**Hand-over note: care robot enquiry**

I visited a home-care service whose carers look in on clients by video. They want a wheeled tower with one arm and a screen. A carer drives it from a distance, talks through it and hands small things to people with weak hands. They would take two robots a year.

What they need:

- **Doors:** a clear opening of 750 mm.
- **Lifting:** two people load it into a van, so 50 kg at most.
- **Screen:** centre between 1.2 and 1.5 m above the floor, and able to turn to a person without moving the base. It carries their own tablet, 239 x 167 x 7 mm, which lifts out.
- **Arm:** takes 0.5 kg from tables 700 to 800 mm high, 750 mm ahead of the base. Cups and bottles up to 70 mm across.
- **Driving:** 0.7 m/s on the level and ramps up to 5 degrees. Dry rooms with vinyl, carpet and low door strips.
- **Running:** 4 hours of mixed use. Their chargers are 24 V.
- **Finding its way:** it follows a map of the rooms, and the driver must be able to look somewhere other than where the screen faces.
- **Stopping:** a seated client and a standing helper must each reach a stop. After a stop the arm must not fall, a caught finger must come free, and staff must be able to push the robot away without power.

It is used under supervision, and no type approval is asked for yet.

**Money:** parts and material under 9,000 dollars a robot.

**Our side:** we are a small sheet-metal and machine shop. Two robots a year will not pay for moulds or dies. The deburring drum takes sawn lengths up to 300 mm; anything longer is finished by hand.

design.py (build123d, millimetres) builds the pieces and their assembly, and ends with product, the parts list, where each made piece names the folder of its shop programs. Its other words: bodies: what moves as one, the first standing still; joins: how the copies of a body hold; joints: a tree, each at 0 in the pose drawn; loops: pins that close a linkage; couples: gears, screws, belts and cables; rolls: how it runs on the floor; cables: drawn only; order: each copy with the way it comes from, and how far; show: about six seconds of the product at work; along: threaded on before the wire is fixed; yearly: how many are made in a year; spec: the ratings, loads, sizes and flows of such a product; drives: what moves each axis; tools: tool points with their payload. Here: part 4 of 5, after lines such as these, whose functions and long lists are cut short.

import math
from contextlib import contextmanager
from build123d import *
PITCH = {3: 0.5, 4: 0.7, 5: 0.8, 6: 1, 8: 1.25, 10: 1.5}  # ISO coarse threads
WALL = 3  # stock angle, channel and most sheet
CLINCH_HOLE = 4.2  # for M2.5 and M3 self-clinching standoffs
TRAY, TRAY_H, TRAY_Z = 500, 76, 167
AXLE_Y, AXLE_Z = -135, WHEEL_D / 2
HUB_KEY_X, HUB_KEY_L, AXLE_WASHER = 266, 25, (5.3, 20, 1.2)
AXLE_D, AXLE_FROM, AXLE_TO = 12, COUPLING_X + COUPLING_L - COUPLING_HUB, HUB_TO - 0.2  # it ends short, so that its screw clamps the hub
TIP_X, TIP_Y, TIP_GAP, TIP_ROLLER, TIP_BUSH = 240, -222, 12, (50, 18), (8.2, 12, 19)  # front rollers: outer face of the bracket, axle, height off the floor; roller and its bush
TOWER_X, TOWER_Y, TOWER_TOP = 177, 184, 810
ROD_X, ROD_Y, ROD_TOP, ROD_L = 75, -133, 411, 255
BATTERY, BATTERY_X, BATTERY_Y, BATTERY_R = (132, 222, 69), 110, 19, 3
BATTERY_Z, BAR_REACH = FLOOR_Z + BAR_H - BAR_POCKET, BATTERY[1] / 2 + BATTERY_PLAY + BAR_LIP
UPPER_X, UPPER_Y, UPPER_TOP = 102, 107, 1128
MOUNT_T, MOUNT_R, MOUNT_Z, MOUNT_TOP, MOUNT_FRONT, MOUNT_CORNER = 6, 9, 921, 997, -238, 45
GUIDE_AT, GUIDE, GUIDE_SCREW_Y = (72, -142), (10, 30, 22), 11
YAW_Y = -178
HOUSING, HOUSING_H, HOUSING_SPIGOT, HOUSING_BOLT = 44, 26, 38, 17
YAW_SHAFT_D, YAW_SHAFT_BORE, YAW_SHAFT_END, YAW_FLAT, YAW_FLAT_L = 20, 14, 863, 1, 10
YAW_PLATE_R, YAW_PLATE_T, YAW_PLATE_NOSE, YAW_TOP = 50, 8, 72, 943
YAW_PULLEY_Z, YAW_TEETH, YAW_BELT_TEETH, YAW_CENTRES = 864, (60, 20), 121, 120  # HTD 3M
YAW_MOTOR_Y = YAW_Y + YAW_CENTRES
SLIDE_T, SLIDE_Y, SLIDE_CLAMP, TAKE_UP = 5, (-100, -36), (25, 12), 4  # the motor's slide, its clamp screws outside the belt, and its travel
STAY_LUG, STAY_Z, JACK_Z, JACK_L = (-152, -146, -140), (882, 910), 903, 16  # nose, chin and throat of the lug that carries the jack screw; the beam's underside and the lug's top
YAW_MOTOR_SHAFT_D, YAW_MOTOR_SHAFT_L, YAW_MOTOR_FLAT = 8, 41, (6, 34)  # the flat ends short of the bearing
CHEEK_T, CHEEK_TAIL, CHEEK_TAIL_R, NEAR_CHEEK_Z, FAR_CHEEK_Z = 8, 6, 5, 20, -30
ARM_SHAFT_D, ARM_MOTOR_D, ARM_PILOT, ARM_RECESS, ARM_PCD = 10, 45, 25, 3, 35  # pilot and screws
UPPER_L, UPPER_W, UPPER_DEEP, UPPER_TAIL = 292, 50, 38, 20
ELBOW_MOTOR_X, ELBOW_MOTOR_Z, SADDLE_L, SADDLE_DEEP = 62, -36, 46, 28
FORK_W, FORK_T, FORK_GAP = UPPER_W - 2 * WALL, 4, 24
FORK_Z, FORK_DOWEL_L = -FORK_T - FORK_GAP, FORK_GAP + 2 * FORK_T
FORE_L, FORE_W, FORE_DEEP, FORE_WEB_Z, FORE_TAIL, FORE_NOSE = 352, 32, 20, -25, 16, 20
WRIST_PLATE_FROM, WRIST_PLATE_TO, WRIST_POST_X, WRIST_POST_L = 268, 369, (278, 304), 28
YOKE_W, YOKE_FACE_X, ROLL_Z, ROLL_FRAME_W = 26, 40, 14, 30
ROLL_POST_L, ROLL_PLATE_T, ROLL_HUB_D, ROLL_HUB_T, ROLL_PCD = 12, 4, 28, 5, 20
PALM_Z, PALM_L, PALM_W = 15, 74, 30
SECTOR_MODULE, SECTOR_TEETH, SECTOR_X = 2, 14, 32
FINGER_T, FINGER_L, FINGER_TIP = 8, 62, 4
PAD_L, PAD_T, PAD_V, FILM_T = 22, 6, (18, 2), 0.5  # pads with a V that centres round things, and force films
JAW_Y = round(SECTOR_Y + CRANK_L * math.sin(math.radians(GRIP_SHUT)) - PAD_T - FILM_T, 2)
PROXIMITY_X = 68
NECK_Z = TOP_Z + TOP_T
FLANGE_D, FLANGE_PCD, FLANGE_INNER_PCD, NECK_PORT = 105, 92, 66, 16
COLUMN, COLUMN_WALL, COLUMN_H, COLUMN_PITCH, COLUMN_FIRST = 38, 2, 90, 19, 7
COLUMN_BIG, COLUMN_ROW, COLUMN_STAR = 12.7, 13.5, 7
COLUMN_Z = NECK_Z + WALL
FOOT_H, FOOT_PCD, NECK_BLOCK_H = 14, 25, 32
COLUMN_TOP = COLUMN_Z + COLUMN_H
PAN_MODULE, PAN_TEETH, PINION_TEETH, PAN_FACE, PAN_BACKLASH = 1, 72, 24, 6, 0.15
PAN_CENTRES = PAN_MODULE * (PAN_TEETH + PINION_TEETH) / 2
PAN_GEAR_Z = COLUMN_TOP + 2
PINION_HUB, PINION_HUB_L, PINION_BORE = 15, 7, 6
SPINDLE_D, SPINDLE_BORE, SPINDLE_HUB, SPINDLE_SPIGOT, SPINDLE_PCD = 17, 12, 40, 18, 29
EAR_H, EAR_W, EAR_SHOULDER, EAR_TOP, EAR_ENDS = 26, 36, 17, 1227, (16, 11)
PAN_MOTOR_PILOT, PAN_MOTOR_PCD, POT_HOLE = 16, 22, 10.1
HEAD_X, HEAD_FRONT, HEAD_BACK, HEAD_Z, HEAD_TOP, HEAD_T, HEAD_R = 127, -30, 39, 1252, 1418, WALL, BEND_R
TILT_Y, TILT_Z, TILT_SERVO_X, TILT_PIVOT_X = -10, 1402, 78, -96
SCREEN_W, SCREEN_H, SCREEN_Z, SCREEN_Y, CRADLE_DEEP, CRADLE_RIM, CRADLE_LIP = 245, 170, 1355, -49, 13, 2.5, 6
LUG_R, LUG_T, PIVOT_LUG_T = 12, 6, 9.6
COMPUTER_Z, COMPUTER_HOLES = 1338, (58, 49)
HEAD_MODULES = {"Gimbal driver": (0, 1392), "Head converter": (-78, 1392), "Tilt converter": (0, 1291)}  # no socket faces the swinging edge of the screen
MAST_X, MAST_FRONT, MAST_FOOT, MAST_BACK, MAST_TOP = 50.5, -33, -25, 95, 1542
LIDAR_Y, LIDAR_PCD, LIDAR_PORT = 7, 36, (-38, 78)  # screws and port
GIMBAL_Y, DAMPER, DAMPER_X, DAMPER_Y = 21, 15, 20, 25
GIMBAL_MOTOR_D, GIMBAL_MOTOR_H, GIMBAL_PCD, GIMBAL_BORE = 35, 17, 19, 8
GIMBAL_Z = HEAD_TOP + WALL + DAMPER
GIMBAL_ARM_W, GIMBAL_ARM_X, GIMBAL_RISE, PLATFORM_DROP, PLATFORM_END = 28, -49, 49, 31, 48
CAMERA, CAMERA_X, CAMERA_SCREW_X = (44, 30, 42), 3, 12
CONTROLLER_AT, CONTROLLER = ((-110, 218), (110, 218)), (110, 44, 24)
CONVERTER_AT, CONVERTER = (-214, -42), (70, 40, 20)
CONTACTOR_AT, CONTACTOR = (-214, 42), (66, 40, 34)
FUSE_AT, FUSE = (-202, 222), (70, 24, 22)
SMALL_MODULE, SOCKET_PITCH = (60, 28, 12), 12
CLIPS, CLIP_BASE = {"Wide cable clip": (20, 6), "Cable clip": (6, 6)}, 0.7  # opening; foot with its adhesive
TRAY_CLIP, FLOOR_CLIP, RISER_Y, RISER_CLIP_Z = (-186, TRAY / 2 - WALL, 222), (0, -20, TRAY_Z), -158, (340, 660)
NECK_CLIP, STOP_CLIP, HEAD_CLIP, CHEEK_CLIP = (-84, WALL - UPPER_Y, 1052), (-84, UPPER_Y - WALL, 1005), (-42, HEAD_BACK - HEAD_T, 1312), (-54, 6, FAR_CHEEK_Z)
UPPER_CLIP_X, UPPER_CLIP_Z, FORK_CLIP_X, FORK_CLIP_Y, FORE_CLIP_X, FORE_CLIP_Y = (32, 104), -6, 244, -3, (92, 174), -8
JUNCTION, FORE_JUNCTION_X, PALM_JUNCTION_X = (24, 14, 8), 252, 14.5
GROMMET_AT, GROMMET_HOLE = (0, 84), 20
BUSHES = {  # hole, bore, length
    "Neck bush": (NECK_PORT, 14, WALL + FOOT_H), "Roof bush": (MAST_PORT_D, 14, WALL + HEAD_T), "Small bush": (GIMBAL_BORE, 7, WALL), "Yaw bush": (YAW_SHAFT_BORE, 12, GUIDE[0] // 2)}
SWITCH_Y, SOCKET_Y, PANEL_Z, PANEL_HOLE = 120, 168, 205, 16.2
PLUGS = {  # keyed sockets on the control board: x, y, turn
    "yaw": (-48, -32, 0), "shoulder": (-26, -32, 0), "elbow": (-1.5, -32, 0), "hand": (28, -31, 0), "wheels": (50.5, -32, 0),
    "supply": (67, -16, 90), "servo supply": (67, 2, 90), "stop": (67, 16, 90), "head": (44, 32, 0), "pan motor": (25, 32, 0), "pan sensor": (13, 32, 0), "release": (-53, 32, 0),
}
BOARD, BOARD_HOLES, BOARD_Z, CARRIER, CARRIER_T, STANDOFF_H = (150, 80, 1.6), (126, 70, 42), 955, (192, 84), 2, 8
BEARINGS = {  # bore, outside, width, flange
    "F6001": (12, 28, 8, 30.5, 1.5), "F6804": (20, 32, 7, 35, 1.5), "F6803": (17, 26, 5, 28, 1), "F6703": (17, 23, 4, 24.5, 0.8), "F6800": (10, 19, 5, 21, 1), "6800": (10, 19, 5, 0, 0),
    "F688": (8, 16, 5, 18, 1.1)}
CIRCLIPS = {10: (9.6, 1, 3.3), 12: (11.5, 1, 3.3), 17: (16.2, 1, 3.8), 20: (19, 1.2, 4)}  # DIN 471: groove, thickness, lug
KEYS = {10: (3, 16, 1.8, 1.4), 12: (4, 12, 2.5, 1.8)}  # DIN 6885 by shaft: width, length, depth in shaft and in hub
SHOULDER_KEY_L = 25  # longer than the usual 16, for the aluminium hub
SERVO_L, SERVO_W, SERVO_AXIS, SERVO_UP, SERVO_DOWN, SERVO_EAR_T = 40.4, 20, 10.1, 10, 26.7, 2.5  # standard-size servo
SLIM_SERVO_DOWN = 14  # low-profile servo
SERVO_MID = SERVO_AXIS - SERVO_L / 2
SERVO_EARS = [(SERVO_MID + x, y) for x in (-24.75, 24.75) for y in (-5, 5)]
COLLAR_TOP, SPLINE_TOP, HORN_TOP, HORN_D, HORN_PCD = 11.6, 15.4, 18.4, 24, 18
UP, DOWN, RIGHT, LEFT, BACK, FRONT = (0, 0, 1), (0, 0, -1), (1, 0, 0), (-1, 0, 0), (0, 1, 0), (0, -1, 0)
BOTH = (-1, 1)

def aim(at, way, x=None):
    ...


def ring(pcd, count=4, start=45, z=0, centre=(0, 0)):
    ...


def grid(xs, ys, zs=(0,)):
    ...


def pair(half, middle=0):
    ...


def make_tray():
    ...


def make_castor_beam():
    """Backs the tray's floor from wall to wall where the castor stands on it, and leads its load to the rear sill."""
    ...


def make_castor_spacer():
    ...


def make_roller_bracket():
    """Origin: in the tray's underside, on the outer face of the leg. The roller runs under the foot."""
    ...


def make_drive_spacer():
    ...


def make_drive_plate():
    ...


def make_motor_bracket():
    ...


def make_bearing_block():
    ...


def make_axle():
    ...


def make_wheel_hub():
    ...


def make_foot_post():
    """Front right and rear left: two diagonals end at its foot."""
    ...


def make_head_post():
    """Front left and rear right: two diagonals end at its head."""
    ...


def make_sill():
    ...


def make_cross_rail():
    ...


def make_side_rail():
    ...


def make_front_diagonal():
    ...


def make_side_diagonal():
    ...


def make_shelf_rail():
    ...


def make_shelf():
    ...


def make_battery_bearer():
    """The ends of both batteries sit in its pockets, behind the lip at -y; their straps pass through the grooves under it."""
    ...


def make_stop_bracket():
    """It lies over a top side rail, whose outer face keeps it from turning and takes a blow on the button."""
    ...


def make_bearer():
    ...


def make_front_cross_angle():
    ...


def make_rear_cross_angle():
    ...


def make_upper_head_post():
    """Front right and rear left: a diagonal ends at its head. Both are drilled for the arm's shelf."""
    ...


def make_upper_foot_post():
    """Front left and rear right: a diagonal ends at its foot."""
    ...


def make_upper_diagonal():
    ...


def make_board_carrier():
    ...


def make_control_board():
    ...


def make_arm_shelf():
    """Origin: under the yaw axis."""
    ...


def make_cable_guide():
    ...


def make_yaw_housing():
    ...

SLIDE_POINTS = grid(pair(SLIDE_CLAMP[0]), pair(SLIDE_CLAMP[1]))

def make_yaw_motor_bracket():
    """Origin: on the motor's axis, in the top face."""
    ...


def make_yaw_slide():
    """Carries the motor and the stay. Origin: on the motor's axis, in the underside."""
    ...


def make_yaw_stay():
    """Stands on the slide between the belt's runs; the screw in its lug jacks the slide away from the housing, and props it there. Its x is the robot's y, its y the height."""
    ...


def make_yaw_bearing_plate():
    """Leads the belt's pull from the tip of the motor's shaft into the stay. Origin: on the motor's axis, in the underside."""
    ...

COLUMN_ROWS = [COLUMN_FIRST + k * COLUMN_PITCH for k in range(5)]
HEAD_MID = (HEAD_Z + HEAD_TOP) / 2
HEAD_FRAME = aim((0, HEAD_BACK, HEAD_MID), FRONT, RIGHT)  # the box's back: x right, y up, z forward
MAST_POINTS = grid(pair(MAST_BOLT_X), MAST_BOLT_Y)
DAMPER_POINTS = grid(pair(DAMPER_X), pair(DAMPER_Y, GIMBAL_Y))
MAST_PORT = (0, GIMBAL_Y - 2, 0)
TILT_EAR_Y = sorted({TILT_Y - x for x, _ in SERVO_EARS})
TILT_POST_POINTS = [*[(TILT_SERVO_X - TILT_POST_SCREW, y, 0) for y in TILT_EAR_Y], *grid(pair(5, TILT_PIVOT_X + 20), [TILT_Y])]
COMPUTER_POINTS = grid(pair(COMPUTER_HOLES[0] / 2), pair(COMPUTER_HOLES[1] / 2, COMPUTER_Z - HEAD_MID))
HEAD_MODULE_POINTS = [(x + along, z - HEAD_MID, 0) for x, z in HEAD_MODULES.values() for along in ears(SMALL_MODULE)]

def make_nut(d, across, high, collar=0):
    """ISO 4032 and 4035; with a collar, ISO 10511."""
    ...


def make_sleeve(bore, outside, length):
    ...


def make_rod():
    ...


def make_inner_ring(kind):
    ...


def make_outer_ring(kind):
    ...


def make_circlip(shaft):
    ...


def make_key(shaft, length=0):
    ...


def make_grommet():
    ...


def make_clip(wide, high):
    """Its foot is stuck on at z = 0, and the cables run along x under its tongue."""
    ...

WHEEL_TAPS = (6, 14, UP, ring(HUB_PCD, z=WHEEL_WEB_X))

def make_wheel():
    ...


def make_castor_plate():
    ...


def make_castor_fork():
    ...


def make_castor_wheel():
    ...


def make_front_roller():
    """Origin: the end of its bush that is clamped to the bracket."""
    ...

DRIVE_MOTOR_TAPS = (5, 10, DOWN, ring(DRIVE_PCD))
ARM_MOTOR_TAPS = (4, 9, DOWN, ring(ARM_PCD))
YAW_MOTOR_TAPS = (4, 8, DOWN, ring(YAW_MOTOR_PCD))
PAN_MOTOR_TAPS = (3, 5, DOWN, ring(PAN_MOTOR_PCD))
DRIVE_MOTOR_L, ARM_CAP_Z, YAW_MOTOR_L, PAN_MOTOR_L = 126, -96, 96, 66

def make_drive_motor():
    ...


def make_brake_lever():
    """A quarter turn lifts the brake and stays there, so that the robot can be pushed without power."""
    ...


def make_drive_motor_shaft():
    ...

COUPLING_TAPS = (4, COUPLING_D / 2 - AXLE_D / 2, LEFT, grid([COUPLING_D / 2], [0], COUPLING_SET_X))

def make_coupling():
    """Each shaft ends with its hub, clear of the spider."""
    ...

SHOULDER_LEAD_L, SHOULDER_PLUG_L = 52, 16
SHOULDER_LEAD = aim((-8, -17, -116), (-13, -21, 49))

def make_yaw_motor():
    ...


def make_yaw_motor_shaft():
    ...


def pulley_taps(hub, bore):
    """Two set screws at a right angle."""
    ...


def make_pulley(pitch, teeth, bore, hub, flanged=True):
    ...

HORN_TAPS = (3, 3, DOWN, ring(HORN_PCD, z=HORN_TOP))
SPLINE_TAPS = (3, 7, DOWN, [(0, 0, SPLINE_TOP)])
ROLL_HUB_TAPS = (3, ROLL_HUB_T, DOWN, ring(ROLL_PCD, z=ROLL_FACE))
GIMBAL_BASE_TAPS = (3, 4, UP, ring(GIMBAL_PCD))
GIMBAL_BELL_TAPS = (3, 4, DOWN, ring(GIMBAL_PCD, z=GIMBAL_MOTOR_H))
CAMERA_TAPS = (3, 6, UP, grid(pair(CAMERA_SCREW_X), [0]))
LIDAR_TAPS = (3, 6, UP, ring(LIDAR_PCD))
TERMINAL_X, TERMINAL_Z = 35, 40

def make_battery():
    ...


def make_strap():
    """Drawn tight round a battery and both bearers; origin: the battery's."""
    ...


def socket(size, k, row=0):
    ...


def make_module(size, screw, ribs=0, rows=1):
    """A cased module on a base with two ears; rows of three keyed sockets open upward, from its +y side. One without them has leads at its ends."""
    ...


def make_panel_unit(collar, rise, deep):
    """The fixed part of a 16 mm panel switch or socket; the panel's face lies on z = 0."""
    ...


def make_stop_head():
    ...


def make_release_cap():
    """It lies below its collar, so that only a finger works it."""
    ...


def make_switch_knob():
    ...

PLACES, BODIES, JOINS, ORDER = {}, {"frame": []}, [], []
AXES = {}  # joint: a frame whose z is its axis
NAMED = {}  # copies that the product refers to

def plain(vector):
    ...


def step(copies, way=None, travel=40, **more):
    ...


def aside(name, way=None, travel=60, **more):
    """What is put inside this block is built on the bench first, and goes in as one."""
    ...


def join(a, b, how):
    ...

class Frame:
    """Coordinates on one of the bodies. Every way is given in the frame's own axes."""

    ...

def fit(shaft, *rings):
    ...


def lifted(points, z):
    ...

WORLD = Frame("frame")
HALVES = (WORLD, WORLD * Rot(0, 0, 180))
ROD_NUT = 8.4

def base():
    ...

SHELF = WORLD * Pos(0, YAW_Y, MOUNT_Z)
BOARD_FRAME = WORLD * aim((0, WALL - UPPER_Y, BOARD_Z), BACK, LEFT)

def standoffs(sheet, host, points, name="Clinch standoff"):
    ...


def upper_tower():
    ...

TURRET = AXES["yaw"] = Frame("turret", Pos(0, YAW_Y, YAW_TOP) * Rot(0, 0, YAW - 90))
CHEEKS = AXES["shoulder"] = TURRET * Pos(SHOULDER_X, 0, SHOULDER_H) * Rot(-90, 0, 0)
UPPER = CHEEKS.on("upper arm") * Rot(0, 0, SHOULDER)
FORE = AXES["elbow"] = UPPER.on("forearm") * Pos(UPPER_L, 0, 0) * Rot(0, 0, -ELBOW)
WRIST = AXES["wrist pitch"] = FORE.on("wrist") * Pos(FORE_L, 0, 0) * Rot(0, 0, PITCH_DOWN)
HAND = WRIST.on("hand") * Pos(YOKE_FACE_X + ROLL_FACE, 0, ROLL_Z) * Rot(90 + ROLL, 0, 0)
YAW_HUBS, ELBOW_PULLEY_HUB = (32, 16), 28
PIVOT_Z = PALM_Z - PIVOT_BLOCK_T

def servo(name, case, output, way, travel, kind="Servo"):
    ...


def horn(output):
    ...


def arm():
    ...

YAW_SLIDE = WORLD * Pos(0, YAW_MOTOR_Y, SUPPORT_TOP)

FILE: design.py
def lower_yaw_bearing():
    """A tube through its empty seat backs the upper ring while the shaft goes in. Then a rod through the shaft draws this one home, by a sleeve on both its rings."""
    fit("Yaw shaft-1", SHELF.bearing("F6804", -HOUSING_H, DOWN, "Yaw housing-1", "turret", path=[[0, 0, -42], [0, -90, 0]]))


def yaw_pulley():
    """It has no flanges, and slides up into the belt while the slide stands forward; the small pulley guides the belt. Then the slide is jacked to 140 N in each run, and clamped."""
    TURRET.circlip(YAW_SHAFT_D, MOUNT_Z - HOUSING_H - BEARINGS["F6804"][4] - YAW_TOP, DOWN, 35)
    large = TURRET * Pos(0, 0, YAW_PULLEY_Z - YAW_TOP)
    step([large.copy("Yaw pulley")], path=[[0, 0, -35], [0, -90, 0]])
    large.pulley_screws(6, [YAW_SHAFT_D / 2 - YAW_FLAT] * 2)
    WORLD.screws(4, JACK_L, [(0, YAW_Y + HOUSING / 2 + JACK_L, JACK_Z)], FRONT, "Set screw", UPPER_Y)
    YAW_SLIDE.screws(4, 10, lifted(SLIDE_POINTS, SLIDE_T), DOWN)


HEAD = AXES["screen pan"] = Frame("head")
HEAD_BACK_FRAME = HEAD * HEAD_FRAME
SCREEN = AXES["screen tilt"] = Frame("screen", Pos(0, TILT_Y, TILT_Z))
GIMBAL = HEAD * Pos(0, GIMBAL_Y, GIMBAL_Z)


def neck():
    (WORLD * aim((0, 0, COLUMN_Z), BACK, UP)).put("Neck column")
    with aside("pan spindle", list(UP), 45):
        top = WORLD * Pos(0, 0, COLUMN_TOP)
        housing = top.put("Neck block")
        upper = top.bearing("F6803", 0, UP, housing, "head")
        shaft = (HEAD * Pos(0, 0, PAN_GEAR_Z)).put("Pan spindle", UP, 45)  # a tube through the empty lower seat backs the ring
        fit(shaft, upper, top.bearing("F6803", -NECK_BLOCK_H, DOWN, housing, "head"))  # the lower one is pressed by a sleeve on both its rings
        HEAD.circlip(SPINDLE_D, COLUMN_TOP - NECK_BLOCK_H - BEARINGS["F6803"][4], DOWN)
    WORLD.screws(3, 8, grid(pair(COLUMN_ROW), [-COLUMN / 2], [COLUMN_Z + COLUMN_ROWS[-1]]), BACK)
    for half, name, unit in zip(HALVES, ("sensor", "motor"), ("Pan sensor", "Pan motor")):
        (half * aim((COLUMN / 2, 0, EAR_TOP), DOWN, BACK)).put(f"Pan {name} ear", BACK)
        half.screws(3, 10, grid([COLUMN / 2 + WALL], pair(COLUMN_ROW), [COLUMN_Z + COLUMN_ROWS[-2]]), LEFT)
        face = half * Pos(PAN_CENTRES, 0, EAR_TOP - WALL)
        spindle = AXES[f"pan {name} pinion"] = face.on(f"pan {name} pinion") * Rot(0, 0, 180 / PINION_TEETH)
        face.unit(unit, (spindle, f"{unit} shaft"), way=DOWN, travel=30)
        if name == "motor":
            face.screws(3, 6, ring(PAN_MOTOR_PCD, z=WALL), DOWN)
        else:
            step([(face * Pos(0, 0, WALL)).copy("Sensor nut")], list(UP), 25)
        pinion = spindle * Pos(0, 0, PAN_GEAR_Z - EAR_TOP + WALL)
        NAMED[f"{name} pinion"] = pinion.put("Pan pinion", UP, 20)
        pinion.set_screw(3, 5, PAN_FACE + PINION_HUB_L / 2, PINION_BORE / 2 - 0.5)
    with aside("neck flange", list(DOWN), 20):
        (WORLD * Pos(0, 0, NECK_Z)).put("Neck flange")
        foot = (WORLD * Pos(0, 0, COLUMN_Z)).put("Neck foot", UP)
        WORLD.screws(4, 12, ring(FOOT_PCD, start=0, z=NECK_Z), UP)
        WORLD.bush("Neck bush", (0, 0, COLUMN_Z + FOOT_H), UP, foot)
    for half in HALVES:
        half.screws(3, 8, grid([COLUMN / 2], pair(COLUMN_ROW), [COLUMN_Z + COLUMN_FIRST]), LEFT)


def gimbal():
    base, pan = GIMBAL * Pos(0, 0, WALL), GIMBAL.on("gimbal yoke") * Pos(0, 0, WALL + GIMBAL_MOTOR_H)
    side = pan * aim((GIMBAL_ARM_X + WALL, 0, GIMBAL_RISE), RIGHT, BACK)
    camera = pan.on("camera") * Pos(0, 0, GIMBAL_RISE)
    AXES["camera pan"], AXES["camera tilt"], AXES["camera"] = base, side, camera
    GIMBAL.bush("Small bush", (0, 0, 0), DOWN, GIMBAL.put("Gimbal plate"))
    GIMBAL.several("Damper", grid(pair(DAMPER_X), pair(DAMPER_Y)), DOWN)
    GIMBAL.screws(4, 6, grid(pair(DAMPER_X), pair(DAMPER_Y), [WALL]), DOWN)
    base.unit("Gimbal motor", (base.on("gimbal yoke"), "Gimbal motor bell"), way=UP)
    base.screws(3, 6, ring(GIMBAL_PCD, z=-WALL), UP)
    pan.bush("Small bush", (0, 0, WALL), UP, pan.put("Gimbal yoke", UP))
    pan.screws(3, 6, ring(GIMBAL_PCD, z=WALL), DOWN)
    with aside("camera", list(UP), 70):
        side.unit("Gimbal motor", (side.on("camera"), "Gimbal motor bell"))
        camera.put("Camera platform", RIGHT)
        side.on("camera").screws(3, 6, ring(GIMBAL_PCD, z=GIMBAL_MOTOR_H + WALL), DOWN)
        (camera * Pos(CAMERA_X, 0, WALL - PLATFORM_DROP)).put("Camera", UP)
        camera.screws(3, 8, grid(pair(CAMERA_SCREW_X, CAMERA_X), [0], [-PLATFORM_DROP]), UP)
    side.screws(3, 6, ring(GIMBAL_PCD, z=-WALL), UP)


def mast():
    foot = HEAD * Pos(0, 0, HEAD_TOP)
    bracket = foot.put("Mast")
    for x, way in ((MAST_X, UP), (-MAST_X - WALL, DOWN)):
        join((foot * aim((x, 0, 0), RIGHT, BACK)).put("Mast cheek", way), bracket, "weld")
    HEAD.bush("Small bush", (*LIDAR_PORT, MAST_TOP), UP, bracket)
    foot.bush("Roof bush", (*MAST_PORT[:2], WALL), UP, bracket)
    lidar = AXES["lidar"] = HEAD * Pos(0, LIDAR_Y, MAST_TOP)
    lidar.unit("Lidar", (lidar.on("lidar head"), "Lidar head"), way=UP)
    lidar.screws(3, 8, ring(LIDAR_PCD, z=-WALL), UP)
    with aside("gimbal", list(FRONT), 100):
        gimbal()
    foot.screws(4, 6, DAMPER_POINTS, UP)


def screen():
    SCREEN.put("Cradle")
    case = SCREEN.on("head") * aim((TILT_SERVO_X, 0, 0), RIGHT, FRONT)
    with aside("tilt servo", list(LEFT), 20):
        servo("screen tilt", case, case.on("screen"), None, 0)
        for y in TILT_EAR_Y:
            (HEAD * Pos(TILT_SERVO_X, y, TILT_Z)).put("Servo post", LEFT)
        case.screws(3, 8, lifted(SERVO_EARS, SERVO_EAR_T), DOWN)
        horn(case.on("screen"))
    case.on("screen").screws(3, 10, ring(HORN_PCD, z=HORN_TOP + LUG_T), DOWN)
    pivot = SCREEN.on("head") * Pos(TILT_PIVOT_X, 0, 0)
    pivot.put("Pivot post", RIGHT)
    (pivot * aim((0, 0, 0), LEFT)).put("Tilt pivot screw", UP, 22)


def head():
    box = HEAD_BACK_FRAME.put("Head box", (0, 1, 0), 20)
    HEAD.screws(4, 10, ring(SPINDLE_PCD, z=HEAD_Z + HEAD_T), DOWN)
    standoffs(HEAD_BACK_FRAME, box, COMPUTER_POINTS, "Small clinch standoff")
    computer = AXES["computer"] = HEAD_BACK_FRAME * Pos(0, COMPUTER_Z - HEAD_MID, STANDOFF_H)
    computer.put("Computer", UP, 70)
    HEAD_BACK_FRAME.screws(2.5, 6, lifted(COMPUTER_POINTS, STANDOFF_H + 1.6), DOWN)
    HEAD.clip("Cable clip", HEAD_CLIP, FRONT, UP, box, 70)
    for name, (x, z) in HEAD_MODULES.items():
        AXES[name] = HEAD_BACK_FRAME * Pos(x, z - HEAD_MID, HEAD_T)
        AXES[name].put(name, UP, 70)
    HEAD_BACK_FRAME.screws(3, 5, lifted(HEAD_MODULE_POINTS, HEAD_T + 2), DOWN)
    with aside("mast", list(UP), 30):
        mast()
    HEAD.bolts(4, 12, lifted(MAST_POINTS, HEAD_TOP - HEAD_T), UP, HEAD_T + WALL)
    with aside("screen", list(FRONT), 80):
        screen()
    HEAD.screws(3, 8, lifted(TILT_POST_POINTS, HEAD_TOP), DOWN)
    tablet = AXES["tablet"] = Frame("tablet", Pos(0, SCREEN_Y + CRADLE_DEEP - WALL, SCREEN_Z - SCREEN_H / 2 + CRADLE_RIM))
    tablet.put("Tablet", UP, SCREEN_H + 5)


base()
upper_tower()
with aside("arm", list(UP), 90):
    arm()
lower_yaw_bearing()
yaw_pulley()
with aside("neck", list(UP), 30):
    neck()
WORLD.screws(4, 8, ring(FLANGE_PCD, z=COLUMN_Z), DOWN)
head()


# ---------------------------------------------------------------- the product

BRIGHT = "#9fadbd aluminium"
MADE = {
    ("aluminium 5052-H32", BRIGHT): [
        "Tray", "Roller bracket", "Shelf", "Board carrier", "Arm shelf", "Yaw motor bracket", "Palm", "Pan motor ear", "Pan sensor ear", "Head box", "Mast", "Mast cheek", "Gimbal plate", "Gimbal yoke", "Camera platform"],
    ("aluminium 6061-T6", BRIGHT): [
        "Castor spacer", "Drive plate", "Motor bracket", "Bearing block", "Wheel hub", "Foot post", "Head post", "Sill", "Cross rail", "Side rail", "Front diagonal", "Side diagonal",
        "Shelf rail", "Battery bearer", "Bearer", "Front cross angle", "Upper head post", "Upper foot post", "Upper diagonal", "Crown cross rail", "Crown side rail",
        "Top plate", "Cable guide", "Yaw housing", "Yaw plate", "Near cheek", "Far cheek", "Bearing cap", "Shoulder hub", "Upper arm", "Motor saddle", "Box bracket", "Fork block",
        "Fork plate", "Elbow hub", "Forearm", "Wrist plate", "Roll plate", "Drive crank", "Idler crank", "Finger link", "Finger", "Neck flange", "Neck column", "Neck foot",
        "Neck block", "Pan spindle", "Servo post", "Pivot post", "Yaw stay", "Drive spacer", "Stop bracket", "Yaw slide", "Idler roller", "Pivot block", "Yaw bearing plate"],
    ("aluminium 6061-T6", "#b0aca6 aluminium"): ["Rear cross angle"],
    ("steel C45", "blackened steel"): ["Axle", "Yaw shaft", "Elbow shaft", "Wrist pin", "Idler eccentric"],
    ("structural steel S355", "zinc steel"): ["Wrist yoke"],
    ("mild steel S235", "#9fadbd paint"): ["Castor beam"],
    ("brass C360", "brass"): ["Pan pinion"],
    ("rubber", "black rubber"): ["Grip pad"],
    ("PA12", "black plastic"): ["Cradle"],
    ("FR4", "green"): ["Control board"],
}


def tapped(*taps, male=False, pitch=None):
    return [{"male": male, "d": d, "pitch": pitch or PITCH[d], "from": plain(p), "to": plain(Vector(p) + Vector(way) * depth)} for d, depth, way, points in taps for p in points]


def bought(name, material, finish, grams, *taps, **more):
    return {"bought": name, "material": material, "finish": finish, "grams": grams, **({"threads": tapped(*taps)} if taps else {}), **more}


def both_ends(d, high):
    return (d, d, UP, [(0, 0, 0)]), (d, d, DOWN, [(0, 0, high)])


DRIVE_MOTOR = "brushless planetary gear motor 52 mm, 24 V 60 W, 50:1, 75 rpm, 5 N m, 12 N m peak, Hall sensors, encoder and power-off brake 0.04 N m +-15% with hand release and its contact"
SHOULDER_MOTOR = "planetary gear motor 45 mm, 24 V 20 W 1.2 A, 488:1, 18 N m, 27 N m peak, power-off brake and absolute multi-turn encoder, keyed shaft 57 long"
ELBOW_MOTOR = "planetary gear motor 45 mm, 24 V 20 W 1.2 A, 236:1, 10 N m, 15 N m peak, power-off brake and absolute multi-turn encoder, keyed shaft 75 long"
YAW_MOTOR = "planetary gear motor 36 mm, 24 V 6 W 0.4 A, 264:1, 2 N m, 3 N m peak, with absolute multi-turn encoder, shaft 41 long in ball bearings"
PAN_MOTOR = "planetary gear motor 28 mm, 24 V 4 W, 139:1, 0.6 N m, 1.2 N m peak"
SERVO = "brushless serial bus servo, standard size, steel gears, 7.4 V 5 A, 270 deg, 5.4 N m"
SLIM_SERVO = "serial bus servo, low profile, steel gears, 7.4 V 2.5 A, 270 deg, 3.5 N m"
GIMBAL_MOTOR = "brushless gimbal motor 35 mm, hollow shaft, 12 V 0.8 A, 0.1 N m, with encoder"
LIDAR = "360 degree laser scanner, 5 V 1.5 W, 6 m, with its own motor"
CASTOR = "plate castor, swivelling, 125 mm grey rubber wheel, 155 high, 100 kg"
FRONT_ROLLER = "polyamide wheel 50 x 18, with steel bush 19 long for an M8 screw, 80 kg"
STOP = "mushroom stop switch for a 16 mm hole, latching, twist to release, two NC contacts, 5 A"
RELEASE = "guarded push button for a 16 mm hole, momentary, one NO contact, 30 V 2 A"
SWITCH = "rotary selector switch for a 16 mm hole, two positions, 30 V 5 A"
POT = "ten-turn potentiometer 10 k, 6 mm shaft, M10 bush"
PANEL_THREAD = tapped((16, 10, DOWN, [(0, 0, 0)]), male=True, pitch=1)
BLACK, STEEL, BLUE = "black plastic", "steel", "#aab4f5 paint"

BOUGHT = {
    "Wheel": bought("robot wheel 203 x 62, grey solid rubber on a moulded core, four M6 on 62", "rubber", "#9fadbd rubber", 1250, WHEEL_TAPS),
    "Drive motor": bought(DRIVE_MOTOR, STEEL, BLUE, 1230, DRIVE_MOTOR_TAPS),
    "Drive motor shaft": bought(DRIVE_MOTOR, STEEL, STEEL, 30),
    "Brake lever": bought(DRIVE_MOTOR, "PA6", "red plastic", 4),
    "Coupling": bought("jaw coupling 30 x 40, both bores 12 with keyway, 12 N m", "aluminium", BRIGHT, 65, COUPLING_TAPS),
    "Damper": bought("rubber buffer mount 15 x 15 M4, two tapped holes", "steel and rubber", "black", 6, *both_ends(4, DAMPER)),
    "Castor plate": bought(CASTOR, STEEL, "zinc steel", 300),
    "Castor fork": bought(CASTOR, STEEL, "zinc steel", 430),
    "Castor wheel": bought(CASTOR, "rubber", "grey rubber", 380),
    "Front roller": bought(FRONT_ROLLER, "PA6", "grey plastic", 35),
    "Front roller bush": bought(FRONT_ROLLER, STEEL, "zinc steel", 9),
    "Battery": bought("sealed lead battery 12 V 16 Ah, 222 x 132 x 69, any position", "ABS", "#9fadbd plastic", 5200),
    "Battery strap": bought("hook-and-loop cinch strap 25 x 750, nylon webbing", "PA6", "#9fadbd plastic", 16, flexible=True),
    "Wheel controller": bought("brushless motor controller 24 V 15 A, Hall and encoder inputs, brake output", "aluminium", "black paint", 160),
    "Servo converter": bought("step-down converter 24 V to 7.4 V 15 A, with enable input", "aluminium", "black paint", 90),
    "Contactor": bought("relay box with minus bar: contactor 48 V 50 A, 24 V coil with suppressor diode, one blade fuse ahead of it and four behind", "PA6", BLACK, 170),
    "Fuse holder": bought("blade fuse block with minus bar, 30 A main, 5 A charger", "PA6", BLACK, 45),
    "Gimbal driver": bought("two-axis gimbal controller 24 V 2 A, encoder inputs", "ABS", BLACK, 22),
    "Head converter": bought("step-down converter 24 V to 5 V 6 A, with through terminals", "ABS", BLACK, 28),
    "Tilt converter": bought("step-down converter 24 V to 7.4 V 6 A, potted, with leads", "ABS", BLACK, 28),
    "Junction": bought("self-adhesive plug-in junction block 24 x 14 x 8, ten poles, 10 A", "PA6", BLACK, 3),
    "Computer": bought("single-board computer 85 x 56, 5 V 3 A, with radio", "FR4", "green", 48),
    "Main switch": bought(SWITCH, "PA6", BLACK, 18, threads=PANEL_THREAD),
    "Main switch knob": bought(SWITCH, "PA6", "red plastic", 4),
    "Charging socket": bought("charging socket 16 mm, keyed, 2 female contacts, 48 V 5 A", "zinc", "chrome", 14, threads=PANEL_THREAD),
    "Stop button": bought(STOP, "PA6", BLACK, 10, threads=PANEL_THREAD),
    "Stop button head": bought(STOP, "PA6", "red plastic", 6),
    "Release button": bought(RELEASE, "PA6", BLACK, 8, threads=PANEL_THREAD),
    "Release button head": bought(RELEASE, "PA6", "yellow plastic", 1),
    "Panel nut": bought("fixing ring M16 x 1", "PA6", "grey plastic", 1.5, threads=tapped((16, 4, UP, [(0, 0, 0)]), pitch=1)),
    "Grommet": bought("push-in rubber grommet for a 20 mm hole, 20 x 15, 3 mm panel", "rubber", "black rubber", 2, flexible=True),
    "Diagonal spacer": bought("aluminium spacer 6.4 x 12 x 3", "aluminium", BRIGHT, 0.7),
    "Rod": {"bought": f"ROD M10x{ROD_L}", "finish": "blackened steel"},
    "Nut M10": {"bought": "ISO4032 M10"},
    "Yaw motor": bought(YAW_MOTOR, STEEL, BRIGHT, 390, YAW_MOTOR_TAPS),
    "Yaw motor shaft": bought(YAW_MOTOR, STEEL, STEEL, 14),
    "Yaw pulley": bought("timing pulley HTD 3M, 60 teeth, without flanges, 15 mm belt, bore 20", "aluminium", BRIGHT, 125, *pulley_taps(YAW_HUBS[0], YAW_SHAFT_D)),
    "Yaw motor pulley": bought("timing pulley HTD 3M, 20 teeth, 15 mm belt, bore 8", "aluminium", BRIGHT, 14, *pulley_taps(YAW_HUBS[1], YAW_MOTOR_SHAFT_D)),
    "Yaw belt": bought("timing belt round-tooth 3 mm, 15 wide, endless, 363 long, 121 teeth, aramid cords", "rubber", "black rubber", 14, flexible=True),
    "Shoulder motor": bought(SHOULDER_MOTOR, STEEL, "#b9c4d2 paint", 620, ARM_MOTOR_TAPS),
    "Shoulder motor shaft": bought(SHOULDER_MOTOR, STEEL, STEEL, 38),
    "Shoulder encoder": bought(SHOULDER_MOTOR, "PA6", "#cfe3df plastic", 130),
    "Shoulder plug": bought(SHOULDER_MOTOR, "PA6", BLACK, 4),
    "Elbow motor": bought(ELBOW_MOTOR, STEEL, "#b9c4d2 paint", 540, ARM_MOTOR_TAPS),
    "Elbow motor shaft": bought(ELBOW_MOTOR, STEEL, STEEL, 48),
    "Elbow brake": bought(ELBOW_MOTOR, STEEL, "blackened steel", 80),
    "Elbow encoder": bought(ELBOW_MOTOR, "PA6", "#6b1408 plastic", 25),
    "Elbow pulley": bought("timing pulley GT3 5M, 24 teeth, 15 mm belt, bore 10, keyway", "aluminium", BRIGHT, 62, *pulley_taps(ELBOW_PULLEY_HUB, ARM_SHAFT_D)),
    "Elbow belt": bought("timing belt GT3 5MGT, high-torque round-tooth 5 mm, 15 wide, endless, 590 long, 118 teeth", "rubber", "black rubber", 30, flexible=True),
    "Shim": bought("shim ring 10 x 13 x 1, steel", STEEL, STEEL, 0.4),
    "Elbow spacer": bought("spacer ring 10 x 13 x 3, steel", STEEL, STEEL, 1.3),
    "Idler spacer": bought("spacer ring 17 x 19 x 3, steel", STEEL, STEEL, 1.3),
    "Spring pin": bought("slotted spring pin ISO 8752 2.5 x 6, heavy duty, 4.38 kN", "spring steel", "blackened steel", 0.14, flexible=True),
    "Servo": bought(SERVO, "aluminium", "black paint", 78),
    "Servo output": bought(SERVO, STEEL, STEEL, 1.5, SPLINE_TAPS),
    "Slim servo": bought(SLIM_SERVO, "aluminium", "black paint", 52),
    "Slim servo output": bought(SLIM_SERVO, STEEL, STEEL, 1.5, SPLINE_TAPS),
    "Servo horn": bought("servo disc horn 24 mm, 25-tooth spline, four M3 on 18", "aluminium", BRIGHT, 4, HORN_TAPS),
    "Roll hub": bought("servo hub shaft 10 mm, 25-tooth spline, four M3 on 20", "aluminium", BRIGHT, 9, ROLL_HUB_TAPS),
    "Standoff M3x12": bought("brass spacer post M3 x 12, tapped through", "brass", "nickel", 2, (3, ROLL_POST_L, UP, [(0, 0, 0)])),
    "Standoff M3x28": bought("brass spacer post M3 x 28, tapped through", "brass", "nickel", 4.6, (3, WRIST_POST_L, UP, [(0, 0, 0)])),
    "Clinch standoff": {"bought": f"STANDOFF M3x{STANDOFF_H}"},
    "Small clinch standoff": {"bought": f"STANDOFF M2.5x{STANDOFF_H}"},
    "Shoulder key": bought(f"parallel key DIN6885 A 3 x 3 x {SHOULDER_KEY_L}, steel C45", STEEL, STEEL, 1.7),
    "Hub key": bought(f"parallel key DIN6885 A 4 x 4 x {HUB_KEY_L}, steel C45", STEEL, STEEL, 3),
    "Axle washer": bought("large or penny washer M5, 20 x 1.2, zinc steel", STEEL, "zinc steel", 2.8),
    "Thrust washer": bought("thrust washer 4.2 x 8 x 0.5, PTFE", "PTFE", "white plastic", 0.1),
    "Pivot screw": bought("shoulder screw 4 x 6, M3, 12.9, with locking patch", STEEL, "blackened steel", 1.8, threads=tapped((3, 7, DOWN, [(0, 0, 0)]), male=True)),
    "Tilt pivot screw": bought("shoulder screw 6 x 10, M5, 12.9, with locking patch", STEEL, "blackened steel", 6, threads=tapped((5, 9.5, DOWN, [(0, 0, 0)]), male=True)),
    "Force sensor": bought("force-sensing film 22 x 8, 0.2 to 20 N", "PET", BLACK, 0.2),
    "Proximity sensor": bought("infrared proximity sensor 5 V, 5 to 100 mm", "ABS", BLACK, 2),
    "Pan motor": bought(PAN_MOTOR, STEEL, "#a59d94 paint", 160, PAN_MOTOR_TAPS),
    "Pan motor shaft": bought(PAN_MOTOR, STEEL, STEEL, 6),
    "Pan sensor": bought(POT, "PA6", BLACK, 20, threads=tapped((10, 9, UP, [(0, 0, 0)]), male=True, pitch=0.75)),
    "Pan sensor shaft": bought(POT, STEEL, STEEL, 6),
    "Sensor nut": {"bought": "ISO4035 M10x0.75"},
    "Tablet": bought("10 inch tablet with speaker, microphone and its own cell", "glass", BLACK, 480),
    "Gimbal motor": bought(GIMBAL_MOTOR, "aluminium", "black paint", 34, GIMBAL_BASE_TAPS),
    "Gimbal motor bell": bought(GIMBAL_MOTOR, "aluminium", "black paint", 24, GIMBAL_BELL_TAPS),
    "Camera": bought("USB camera 44 x 42, 5 V 1.5 W, wide lens", "ABS", BLACK, 55, CAMERA_TAPS),
    "Lidar": bought(LIDAR, "ABS", "#4a4a4a plastic", 80, LIDAR_TAPS),
    "Lidar head": bought(LIDAR, "ABS", "#4a4a4a plastic", 55),
}
for kind, (bore, outside, width, flange_d, _) in BEARINGS.items():
    for part, share in (("inner", 0.3), ("outer", 0.7)):
        grams = round(share * 0.0043 * width * (outside**2 - bore**2), 1)
        BOUGHT[f"{kind} {part} ring"] = bought(f"flanged ball bearing {kind}-2RS, {bore} x {outside} x {width}", STEEL, STEEL, grams) if flange_d else {"bought": f"BEARING {kind}"}
for shaft, (bottom, thick, _) in CIRCLIPS.items():
    BOUGHT[f"Circlip {shaft}"] = bought(f"shaft circlip DIN 471 {shaft} x {thick}, groove {bottom} x {thick + 0.1:.1f}", "spring steel", "blackened steel", shaft / 20, flexible=True)

for name, (hole, bore, length) in BUSHES.items():
    BOUGHT[name] = bought(f"flanged rubber cable bush {hole} x {bore} x {length}", "rubber", "black rubber", round(hole * length / 200, 1))
for name, (wide, high) in CLIPS.items():
    BOUGHT[name] = bought(f"self-adhesive cable clip, nylon, opening {wide} x {high}", "PA6", "grey plastic", round(wide / 20, 1))
for width, length, _, _ in KEYS.values():
    BOUGHT[f"Key {width} mm"] = bought(f"parallel key DIN6885 A {width} x {width} x {length}, steel C45", STEEL, STEEL, width / 2)
for name in PLACES:
    for kind, standard in (("Button screw", "ISO7380"), ("Countersunk screw", "ISO10642"), ("Set screw", "ISO4026"), ("Lock nut", "ISO10511"), ("Dowel", "ISO2338")):
        if name.startswith(kind):
            BOUGHT[name] = {"bought": name.replace(kind, standard)}


def joint(name, on, moves, limits=None, way=UP, kind="hinge", **more):
    frame = AXES[name]
    return {"name": name, "type": kind, "on": on, "moves": moves, "at": frame.point(), "axis": frame.way(way), **({"range": list(limits)} if limits else {}), **more}


def drive(name, body, rated, peak, speed, **more):
    return {"joint": name, "by": NAMED[body], "rated": rated, "peak": peak, "speed": speed, **more}


AXES["grip"] = AXES["drive crank"]
JAWS = ("drive", "idler")

def cable(d, *legs, finish="black rubber"):
    """Straight runs between corners, which are rounded to a little over three diameters. A leg is a frame and its corners."""
    corners = [(frame.body, Vector(frame.point(p))) for frame, *points in legs for p in points]
    runs = [b - a for (_, a), (_, b) in zip(corners, corners[1:])]
    wanted = [0, *[3.3 * d * math.tan(math.radians(before.get_angle(after)) / 2) for before, after in zip(runs, runs[1:])], 0]
    room = [min(1, 0.97 * run.length / (a + b + 0.01)) for run, a, b in zip(runs, wanted, wanted[1:])]
    through = [(*corners[0], runs[0])]
    for k, ((body, at), before, after) in enumerate(zip(corners[1:], runs, runs[1:])):
        reach = wanted[k + 1] * min(room[k:k + 2])
        through += [(body, at - before.normalized() * reach, before), (body, at + after.normalized() * reach, after)] if reach > 1 else [(body, at, before + after)]
    through.append((*corners[-1], runs[-1]))
    return {"d": d, "finish": finish, "through": [[body, plain(at), plain(way.normalized())] for body, at, way in through]}


def lead(frame, at, way, length):
    """A cable's end, and the straight run that leaves it."""
    return frame, at, Vector(at) + Vector(way) * length


def into(leg):
    return leg[0], *leg[:0:-1]


def module(name, size, k, length=24, row=0):
    x, y, top = socket(size, k, row)
    return lead(AXES[name], (x, y, top - 5), UP, length + 5)


def plug(name, length=20):
    return lead(BOARD_FRAME, (*PLUGS[name][:2], STANDOFF_H + BOARD[2] + 7), UP, length)


def terminal(x, length=24):
    return lead(WORLD, (x, BATTERY_Y + BATTERY[1] / 2 + 8, BATTERY_Z + TERMINAL_Z), BACK, length)


def tabs(frame, deep, x=0, length=18):
    return lead(frame, (x, 0, -deep - 6), DOWN, length)


def riser(k):
    """Up the inside of the front left post, through its clips and the shelf's notch, then behind the top rail."""
    x, y = WALL - TOWER_X + IN_CLIP, RISER_Y + (8.2, 3.5, -2.2, -7)[k]
    low, up = [(-163, -106 - 6 * k, 224 + 2 * k), (-165, y + 4, 262)], (-39 - 7 * k, -60 + 4 * k)
    return WORLD, *low, (x, y, 300), (x, y, 706), (-157, y, 744), (-150, y + 6, 794 - 6 * k), (*up, 794 - 6 * k), (*up, 870)


def in_loom(corners, offset):
    """The corners of a cable that runs so far off the middle of its loom."""
    points, offset = [Vector(p) for p in corners], Vector(offset)
    ways = [(b - a).normalized() for a, b in zip(points, points[1:])]
    moved = [points[0] + offset]
    for corner, before, after in zip(points[1:], ways, ways[1:] + ways[-1:]):
        offset -= before * (offset.dot(before + after) / before.dot(before + after))
        moved.append(corner + offset)
    return moved


def through_yaw(k):
    """From behind the front cross angle, through the guide's bushes, in a slack loop under the belt, and up the hollow shaft."""
    (x, y), z = GUIDE_AT, MOUNT_Z - GUIDE[2] / 2
    middle = [(0, YAW_Y, YAW_TOP + 20), (0, YAW_Y, 834), (x + 22, y - 20, 834), (x + 32, y, z), (x - 30, y, z), (x - 26, -72, 880)]
    top, *rest = in_loom(middle, ring(6, 3, 90)[k])
    return [(WORLD, *rest[::-1]), (WORLD.on("turret"), top)]


def through_neck(x, y, k):
    """Up behind the front left post, through its clip, under the top plate and into the column."""
    post = NECK_CLIP[0] + (-6, 1, 6)[k], NECK_CLIP[1] + IN_CLIP
    return WORLD, (post[0], -80 + 3 * k, 989), (*post, 1022), (*post, 1080), (-62 + 4 * k, -76, 1102 + 3 * k), (x, y, 1102 + 3 * k), (x, y, COLUMN_Z + 32)


IN_CLIP = CLIP_BASE + 3
FUSES, CONTACT, SERVO_POWER = ("Fuse holder-1", FUSE), ("Contactor-1", CONTACTOR), ("Servo converter-1", CONVERTER)
HEAD_POWER, GIMBAL_POWER = ("Head converter", SMALL_MODULE), ("Gimbal driver", SMALL_MODULE)
INLET = WORLD * aim((-TRAY / 2, SOCKET_Y, PANEL_Z), LEFT, UP)
SHOULDER_PLUG = CHEEKS * SHOULDER_LEAD * Pos(0, 0, SHOULDER_LEAD_L + SHOULDER_PLUG_L)
UPPER_RUN_Y, FORK_RUN_Z, FORE_RUN_Z = WALL - UPPER_W / 2 + IN_CLIP, FORK_Z - FORK_T - IN_CLIP, FORE_WEB_Z + WALL + IN_CLIP
SERVO_END = SERVO_MID - SERVO_L / 2
YOKE_TOP = AXES["camera pan"].on("gimbal yoke") * Pos(0, 0, GIMBAL_MOTOR_H + WALL)
FORE_JUNCTION = FORE * Pos(FORE_JUNCTION_X, 0, FORE_WEB_Z + WALL)
PALM_JUNCTION = HAND * Pos(PALM_JUNCTION_X, 0, PALM_Z + WALL)
TILT_POWER_END, BACK_RUN_Y = SMALL_MODULE[0] / 2 - 9, HEAD_CLIP[1] - IN_CLIP

# The loom's crimped contacts snap into their housings after threading, and a cable is drawn from socket to socket without them
# The arm's cables unplug at shoulder, elbow and junction; camera and lidar have 1 mm plugs at their own ends, which pass the bushes.
# Supply and wiring
#   battery 24 V   two 12 V 16 Ah in series > fuse block, 30 A > relay box; plus and minus 6 mm2. The charging socket has a 5 A fuse of its own.
#   logic 24 V     ahead of the contactor: fuse 5 A > main switch > riser > board (5 V 1 A regulator) > fuse 2 A > neck > head converter (5 V 6 A).
#   motor 24 V     behind the contactor: each wheel controller (fuse 15 A), and by the riser the board (10 A): four bridges, two brake switches (fuse 0.5 A each),
#                  and by a 4 A fuse and two contacts the neck > gimbal driver and tilt converter (7.4 V 6 A).
#   hand 7.4 V     behind the contactor: fuse 7.5 A > servo converter (15 A; its enable input lies on the contactor's coil) > riser > board (XT30 plug) > a resettable fuse,
#                  a 5 A contact and a core for each servo: pitch 5 A, roll 3 A, grip 3 A.
#   stop loop      logic 24 V > low stop > high stop > the board's "stop" plug > back along the second core to the contactor's coil and the servo converter's enable.
#                  Either button, the main switch or a pulled plug cuts every drive but the lidar's, with no help from the firmware: all four brakes set, and wrist
#                  and gripper go slack, so that a caught finger comes free. The board reads the loop, and keeps the drives off until the operator resets them.
#                  A diode across the coil, cathode to the loop, guards the converter's enable and the board's input when the loop opens.
#   brake release  logic 24 V > fuse 1 A > the board's "release" plug > release button > the shoulder's and the elbow's brakes, by a diode and two transistors of its own.
#                  It works during a stop and without the firmware, while the button is held. Each wheel's brake has a hand lever, which needs no power; its contact bars that controller.
# Loads:
#   wheel motors, 7 A peak, with Hall sensors, encoders and brakes: a wheel controller each, by the grommet; the controllers take orders from the board's "wheels" plug.
#   yaw motor, 0.53 A, and encoder: bridge 1, "yaw" plug.           shoulder motor, 1.6 A, brake and encoder: bridge 2 and brake switch, "shoulder" plug, through the yaw shaft.
#   elbow motor, 1.5 A, brake and encoder: bridge 3 and brake switch, "elbow" plug, through the yaw shaft.
#   These three currents are the bridges' limits, which keep a blocked joint within its gearhead's peak torque.
#   These three encoders are absolute over 4096 turns, need no battery, and follow a push while the robot is off (SSI); their zeros are set once, with the arm straight ahead and level.
#   wrist and grip servos, force films and proximity sensor: "hand" plug, through the yaw shaft and the upper arm, across the elbow's axis to the forearm's junction.
#   From there one lead goes to each wrist servo, and one of seven cores to the palm's junction, where the grip servo and each sensor plug in.
#   pan motor, 0.5 A: bridge 4, "pan motor" plug; its potentiometer: "pan sensor" plug.      the computer's serial line and the tilt servo's bus: "head" plug, through the pan spindle.
#   tilt servo, 5 A: tilt converter.      gimbal motors, 0.8 A, with encoders: gimbal driver, through the roof; it takes orders from the computer.
#   camera and lidar: the computer's USB sockets, through the roof.      tablet, 2 A: head converter, by a magnetic plug on its back that lets go when it is lifted out.
CABLES = [
    cable(5, terminal(TERMINAL_X - BATTERY_X), into(terminal(BATTERY_X - TERMINAL_X))),
    cable(5, terminal(-TERMINAL_X - BATTERY_X, 14), (WORLD, (-120, 174, 228), (-126, 214, 216)), into(module(*FUSES, -1, 20, 1)), finish="red rubber"),
    cable(5, terminal(TERMINAL_X + BATTERY_X, 16), (WORLD, (110, 172, 226), (-60, 174, 222), (-120, 228, 226)), into(module(*FUSES, 1, 32, 1))),
    cable(5, module(*FUSES, -1, 28), (WORLD, (-200, 180, 234), (-208, 100, 236)), into(module(*CONTACT, 0, 32, 1)), finish="red rubber"),
    cable(5, module(*FUSES, 1, 38), (WORLD, (-222, 110, 236)), into(module(*CONTACT, 0, 32))),
    cable(4, tabs(INLET, 16, 0, 18), into(module(*FUSES, 0, 18))),
    cable(4, tabs(AXES["main switch"], 26, 0, 22), (WORLD, (-198, 90, 222)), into(module(*CONTACT, 1, 18, 2))),
    *[
        cable(5, module(*CONTACT, 1, z - 204, k), (WORLD, (-238, 120, z), (-238, y, z), (-168 + 200 * k, y, z)), into(module(f"Wheel controller-{k + 1}", CONTROLLER, -1, z - 194)))
        for k, (_, y, z) in enumerate(grid([0], [TRAY_CLIP[1] - IN_CLIP], pair(4, TRAY_CLIP[2])))
    ],
    cable(4, module(*CONTACT, -1, 14, 2), into(module(*SERVO_POWER, 1, 28))),
    *[
        cable(6, module(f"Wheel controller-{k + 1}", CONTROLLER, 0, 20), (WORLD, (side * 3.6, 176, 212), (side * 3.6, GROMMET_AT[1], 208), (side * 3.6, GROMMET_AT[1], 138),
              *grid([side * 3.6], pair(-28, FLOOR_CLIP[1]), [TRAY_Z - IN_CLIP]), (side * 24, AXLE_Y + 50, AXLE_Z + 29), (side * 24, AXLE_Y + 22.5, AXLE_Z + 13)))
        for k, side in enumerate(BOTH)
    ],
    cable(3, module(*CONTACT, 0, 14, 2), (WORLD, (-190, 10, 218), (-188, -96, 218)), riser(0)[:-4], (WORLD, (-166, -140, 738), (-125, -122, 765)), into(tabs(AXES["low stop"], 28, -3, 24))),
    cable(3, tabs(AXES["low stop"], 28, 3, 20), (WORLD, (-62, 62, 764), (-62, 62, 850), *grid([STOP_CLIP[0]], [STOP_CLIP[1] - IN_CLIP], (915, 1024))), into(tabs(AXES["high stop"], 28, -3, 30))),
    cable(3, tabs(AXES["high stop"], 28, 3, 18), (WORLD, (-60, -20, 1040)), into(plug("stop", 52))),
    cable(3, tabs(AXES["arm release"], 16, 0, 40), (WORLD, (30, -10, 1030)), into(plug("release", 40))),
    cable(6, module(*CONTACT, -1, 30, 1), (WORLD, (-200, -60, 234), (-190, -102, 232)), riser(1), into(plug("supply", 30))),
    cable(5, module(*SERVO_POWER, -1, 34), (WORLD, (-192, -98, 222)), riser(2), into(plug("servo supply", 40))),
    cable(4, module("Wheel controller-2", CONTROLLER, 1, 14), (WORLD, (120, 222, 202), (-50, 222, 202)), into(module("Wheel controller-1", CONTROLLER, 1, 14))),
    cable(4, module("Wheel controller-1", CONTROLLER, 1, 14), (WORLD, (-96, 202, 202), (-187, 200, 200), (-187, 130, 183), (-187, -60, 183), (-190, -114, 230)), riser(3), into(plug("wheels", 22))),
    cable(4, plug("yaw", 30), (WORLD, (62, -50, 900), (46, YAW_MOTOR_Y, 768), (16, YAW_MOTOR_Y, 768))),
    cable(4.5, plug("shoulder", 18), *through_yaw(2), (CHEEKS, (-88, -10, -16), (-52, -44, -22)), into(lead(SHOULDER_PLUG, (0, 0, 0), UP, 13))),
    cable(2, (CHEEKS, (-17, -14, -90), (-24, -21, -76), (-25, -30, -58)), (SHOULDER_PLUG, (0, 0, -SHOULDER_PLUG_L))),
    cable(4.5, plug("elbow", 24), *through_yaw(1), (CHEEKS, (-100, -2, -36), *grid((-72, -38), [CHEEK_CLIP[1]], [FAR_CHEEK_Z - IN_CLIP]), (-28, -32, -37), (22, -36, -40)),
          (UPPER, (31, -8, -44)), into(lead(UPPER, (ELBOW_MOTOR_X - 31, 0, ARM_CAP_Z - 16), UP, 40))),
    cable(5.5, plug("hand", 30), *through_yaw(0), (CHEEKS, (-76, -26, -3)),
          (UPPER, (-36, UPPER_RUN_Y, UPPER_CLIP_Z), (118, UPPER_RUN_Y, UPPER_CLIP_Z), (150, -11, -8), (168, -13, -44), (200, FORK_CLIP_Y, -44), (226, FORK_CLIP_Y, FORK_RUN_Z), (264, FORK_CLIP_Y, FORK_RUN_Z), (298, 8, -46)),
          (FORE, (26, 0, -41), (50, -4, -17), *grid((70, 200), [FORE_CLIP_Y], [FORE_RUN_Z])), into(lead(FORE_JUNCTION, (-JUNCTION[0] / 2, -2, 4), LEFT, 14))),
    cable(3, lead(FORE_JUNCTION, (JUNCTION[0] / 2, -4.5, 2.3), RIGHT, 4), (FORE, (280, -8, -19.7), (306, -8, -19.7), (FORE_L + SERVO_END, -6, -19.7))),
    cable(3, lead(FORE_JUNCTION, (JUNCTION[0] / 2, 4.5, 3), RIGHT, 4), (FORE, (280, 8, -19), (296, 8, -19), (304, 9, -1), (308, 24, 3), (320, 22, 20), (344, 8, 20)), (WRIST, (10, 6, 20), (YOKE_FACE_X - SLIM_SERVO_DOWN, 6, 20))),
    cable(3.5, lead(FORE_JUNCTION, (4, -3, JUNCTION[2]), UP, 10), (FORE, (268, -21, 2), (300, -21, 18), (344, -6, 20)), (WRIST, (8, -8, 20), (16, -30, 20), (52, -44, 16)),
          into(lead(PALM_JUNCTION, (0, -2, JUNCTION[2]), UP, 20))),
    cable(3, lead(PALM_JUNCTION, (-3, JUNCTION[0] / 2, 4), BACK, 22), (HAND, (SECTOR_X - SERVO_W / 2, 34, 28))),
    cable(1.5, lead(PALM_JUNCTION, (JUNCTION[1] / 2, -9, 3), RIGHT, 22), (HAND, (PROXIMITY_X - 6, -25, 21)), into(lead(HAND, (PROXIMITY_X, -13, 13.6), FRONT, 10))),
    *[
        cable(1, lead(PALM_JUNCTION, (JUNCTION[1] / 2, side - 7, 3), RIGHT, 24), (HAND, (PALM_L + 4, side * 10, 21)),
              (AXES[f"{jaw} finger"], (10, -side * 4, 15), (FINGER_L - PAD_L + 2, -side * (JAW_Y + FILM_T / 2), 15), (FINGER_L - PAD_L + 4, -side * (JAW_Y + FILM_T / 2), PIVOT_Z + FINGER_T)))
        for jaw, side in zip(JAWS, (1, -1))
    ],
    cable(3, plug("pan motor", 20), through_neck(-3.5, 4, 1), (WORLD, (-6, 30, 1176), (-PAN_CENTRES, 32, 1165), (-PAN_CENTRES, 12.5, 1165))),
    cable(3, plug("pan sensor", 26), through_neck(3.5, 4, 2), (WORLD, (6, 30, 1176), (26, 32, 1208), (PAN_CENTRES + 12.5, 24, 1215), (PAN_CENTRES + 12.5, 1.5, 1215))),
    cable(5, plug("head", 22), through_neck(0, -3, 0), (HEAD, (0, -3, HEAD_Z + 8), *grid((0, HEAD_CLIP[0]), [BACK_RUN_Y], [HEAD_Z + 8]), (HEAD_CLIP[0], BACK_RUN_Y, 1336), (-56, 4, 1364)),  # under and behind the screen's swing
          into(module(*HEAD_POWER, 1, 20, 1))),
    cable(3, module(*HEAD_POWER, -1, 12), (HEAD, (-100, 8, 1372), (-60, 26, 1346)), (AXES["computer"], (-32.5, 8, 0.8))),
    cable(3, module(*HEAD_POWER, 1, 14), into(module(*GIMBAL_POWER, -1, 14, 1))),
    cable(3, module(*HEAD_POWER, 0, 14, 1), (HEAD, (-66, 14, 1340), (-50, 25, 1302)), into(lead(AXES["Tilt converter"], (-TILT_POWER_END, 7, 8), LEFT, 12))),
    cable(3, lead(AXES["Tilt converter"], (TILT_POWER_END, 7, 8), RIGHT, 14), (HEAD, (36, 11, 1316), (32, 10, 1350), (30, 4, 1380)), into(lead(HEAD, (TILT_SERVO_X - SERVO_DOWN, 2, TILT_Z), LEFT, 20))),
    cable(3, module(*HEAD_POWER, -1, 22, 1), (HEAD, (-70, -4, 1356)), into(lead(SCREEN, (-30, SCREEN_Y + CRADLE_DEEP - WALL - TILT_Y, -24), BACK, 26))),
    cable(2, lead(AXES["computer"], (14, 24, 10), UP, 13), into(module(*GIMBAL_POWER, 1, 8, 1))),
    cable(3, module(*GIMBAL_POWER, 0, 12), (HEAD, (4, 15, HEAD_TOP + 11), (40, 10, HEAD_TOP + 9), (40, 28, GIMBAL_Z + 5.5), (GIMBAL_MOTOR_D / 2, GIMBAL_Y, GIMBAL_Z + 5.5))),
    cable(3, module(*GIMBAL_POWER, -1, 8), (HEAD, (-1.7, GIMBAL_Y - 1, 1410), (-1.7, GIMBAL_Y, HEAD_TOP + 11)), (YOKE_TOP, (-1.7, 0, 8), (-34, 0, 6), (-43.5, 0, 14), (-43.5, 0, GIMBAL_RISE - WALL - GIMBAL_MOTOR_D / 2))),
    cable(3, lead(AXES["computer"], (52, 18, 7), RIGHT, 14), (HEAD, (64, 18, 1380), (10, 14, 1386), (1.7, GIMBAL_Y - 1, 1408), (1.7, GIMBAL_Y, HEAD_TOP + 11)), (YOKE_TOP, (1.7, 0, 8), (CAMERA_X, 36, 9)),
          into(lead(AXES["camera"], (CAMERA_X, CAMERA[1] / 2, -10), BACK, 20))),
    cable(3, lead(AXES["computer"], (52, 0, 7), RIGHT, 20), (HEAD, (70, 10, 1372), (-4, 8, 1382), (-4, 17, 1408), (-4, 22, HEAD_TOP + 11), (-6, 66, HEAD_TOP + 10), (*LIDAR_PORT, HEAD_TOP + 14), (*LIDAR_PORT, MAST_TOP + 10), (-13.6, 28.6, MAST_TOP + 10))),
]


if __name__ == "__main__":
    tray = make_tray()
    grommet = make_grommet()
    castor_beam = make_castor_beam()
    wheel_controller = make_module(CONTROLLER, 4, 9)
    fuse_holder = make_module(FUSE, 4, rows=2)
    servo_converter = make_module(CONVERTER, 4, 6)
    contactor = make_module(CONTACTOR, 4, rows=3)
    wide_cable_clip = make_clip(*CLIPS["Wide cable clip"])
    main_switch = make_panel_unit(22, 5, 26)
    main_switch_knob = make_switch_knob()
    charging_socket = make_panel_unit(20, 5, 16)
    panel_nut = make_sleeve(16, 20, 4)
    stop_button_piece = make_panel_unit(20, 5, 28)
    stop_button_head = make_stop_head()
    release_button = make_panel_unit(20, 5, 16)
    release_button_head = make_release_cap()
    rod = make_rod()
    nut_m10 = make_nut(10, 16, ROD_NUT)
    battery_bearer = make_battery_bearer()
    sill = make_sill()
    side_rail = make_side_rail()
    foot_post = make_foot_post()
    head_post = make_head_post()
    shelf = make_shelf()
    shelf_rail = make_shelf_rail()
    cross_rail = make_cross_rail()
    diagonal_spacer = make_sleeve(6.4, 12, WALL)
    front_diagonal = make_front_diagonal()
    side_diagonal = make_side_diagonal()
    stop_bracket = make_stop_bracket()
    castor_spacer = make_castor_spacer()
    castor_plate = make_castor_plate()
    castor_fork = make_castor_fork()
    castor_wheel = make_castor_wheel()
    roller_bracket = make_roller_bracket()
    front_roller = make_front_roller()
    front_roller_bush = make_sleeve(*TIP_BUSH)
    drive_plate = make_drive_plate()
    drive_spacer = make_drive_spacer()
    motor_bracket = make_motor_bracket()
    drive_motor = make_drive_motor()
    drive_motor_shaft = make_drive_motor_shaft()
    brake_lever = make_brake_lever()
    key_4_mm = make_key(AXLE_D)
    coupling = make_coupling()
    bearing_block = make_bearing_block()
    bearing_f6001_outer_ring = make_outer_ring("F6001")
    bearing_f6001_inner_ring = make_inner_ring("F6001")
    axle = make_axle()
    hub_key = make_key(AXLE_D, HUB_KEY_L)
    circlip_12 = make_circlip(12)
    wheel = make_wheel()
    wheel_hub = make_wheel_hub()
    axle_washer = make_sleeve(*AXLE_WASHER)
    battery = make_battery()
    battery_strap = make_strap()
    bearer = make_bearer()
    front_cross_angle = make_front_cross_angle()
    upper_head_post = make_upper_head_post()
    upper_foot_post = make_upper_foot_post()
    rear_cross_angle = make_rear_cross_angle()
    upper_diagonal = make_upper_diagonal()
    yaw_motor_bracket = make_yaw_motor_bracket()
    yaw_slide = make_yaw_slide()
    yaw_stay = make_yaw_stay()
    yaw_motor_piece = make_yaw_motor()
    yaw_motor_shaft = make_yaw_motor_shaft()
    yaw_motor_pulley = make_pulley(3, YAW_TEETH[1], YAW_MOTOR_SHAFT_D, YAW_HUBS[1])
    yaw_bearing_plate = make_yaw_bearing_plate()
    bearing_f688_outer_ring = make_outer_ring("F688")
    bearing_f688_inner_ring = make_inner_ring("F688")
    board_carrier = make_board_carrier()
    clinch_standoff = make_sleeve(3, CLINCH_HOLE, STANDOFF_H)
    control_board = make_control_board()
    arm_shelf = make_arm_shelf()
    yaw_housing = make_yaw_housing()
    bearing_f6804_outer_ring = make_outer_ring("F6804")
    bearing_f6804_inner_ring = make_inner_ring("F6804")
    cable_guide = make_cable_guide()
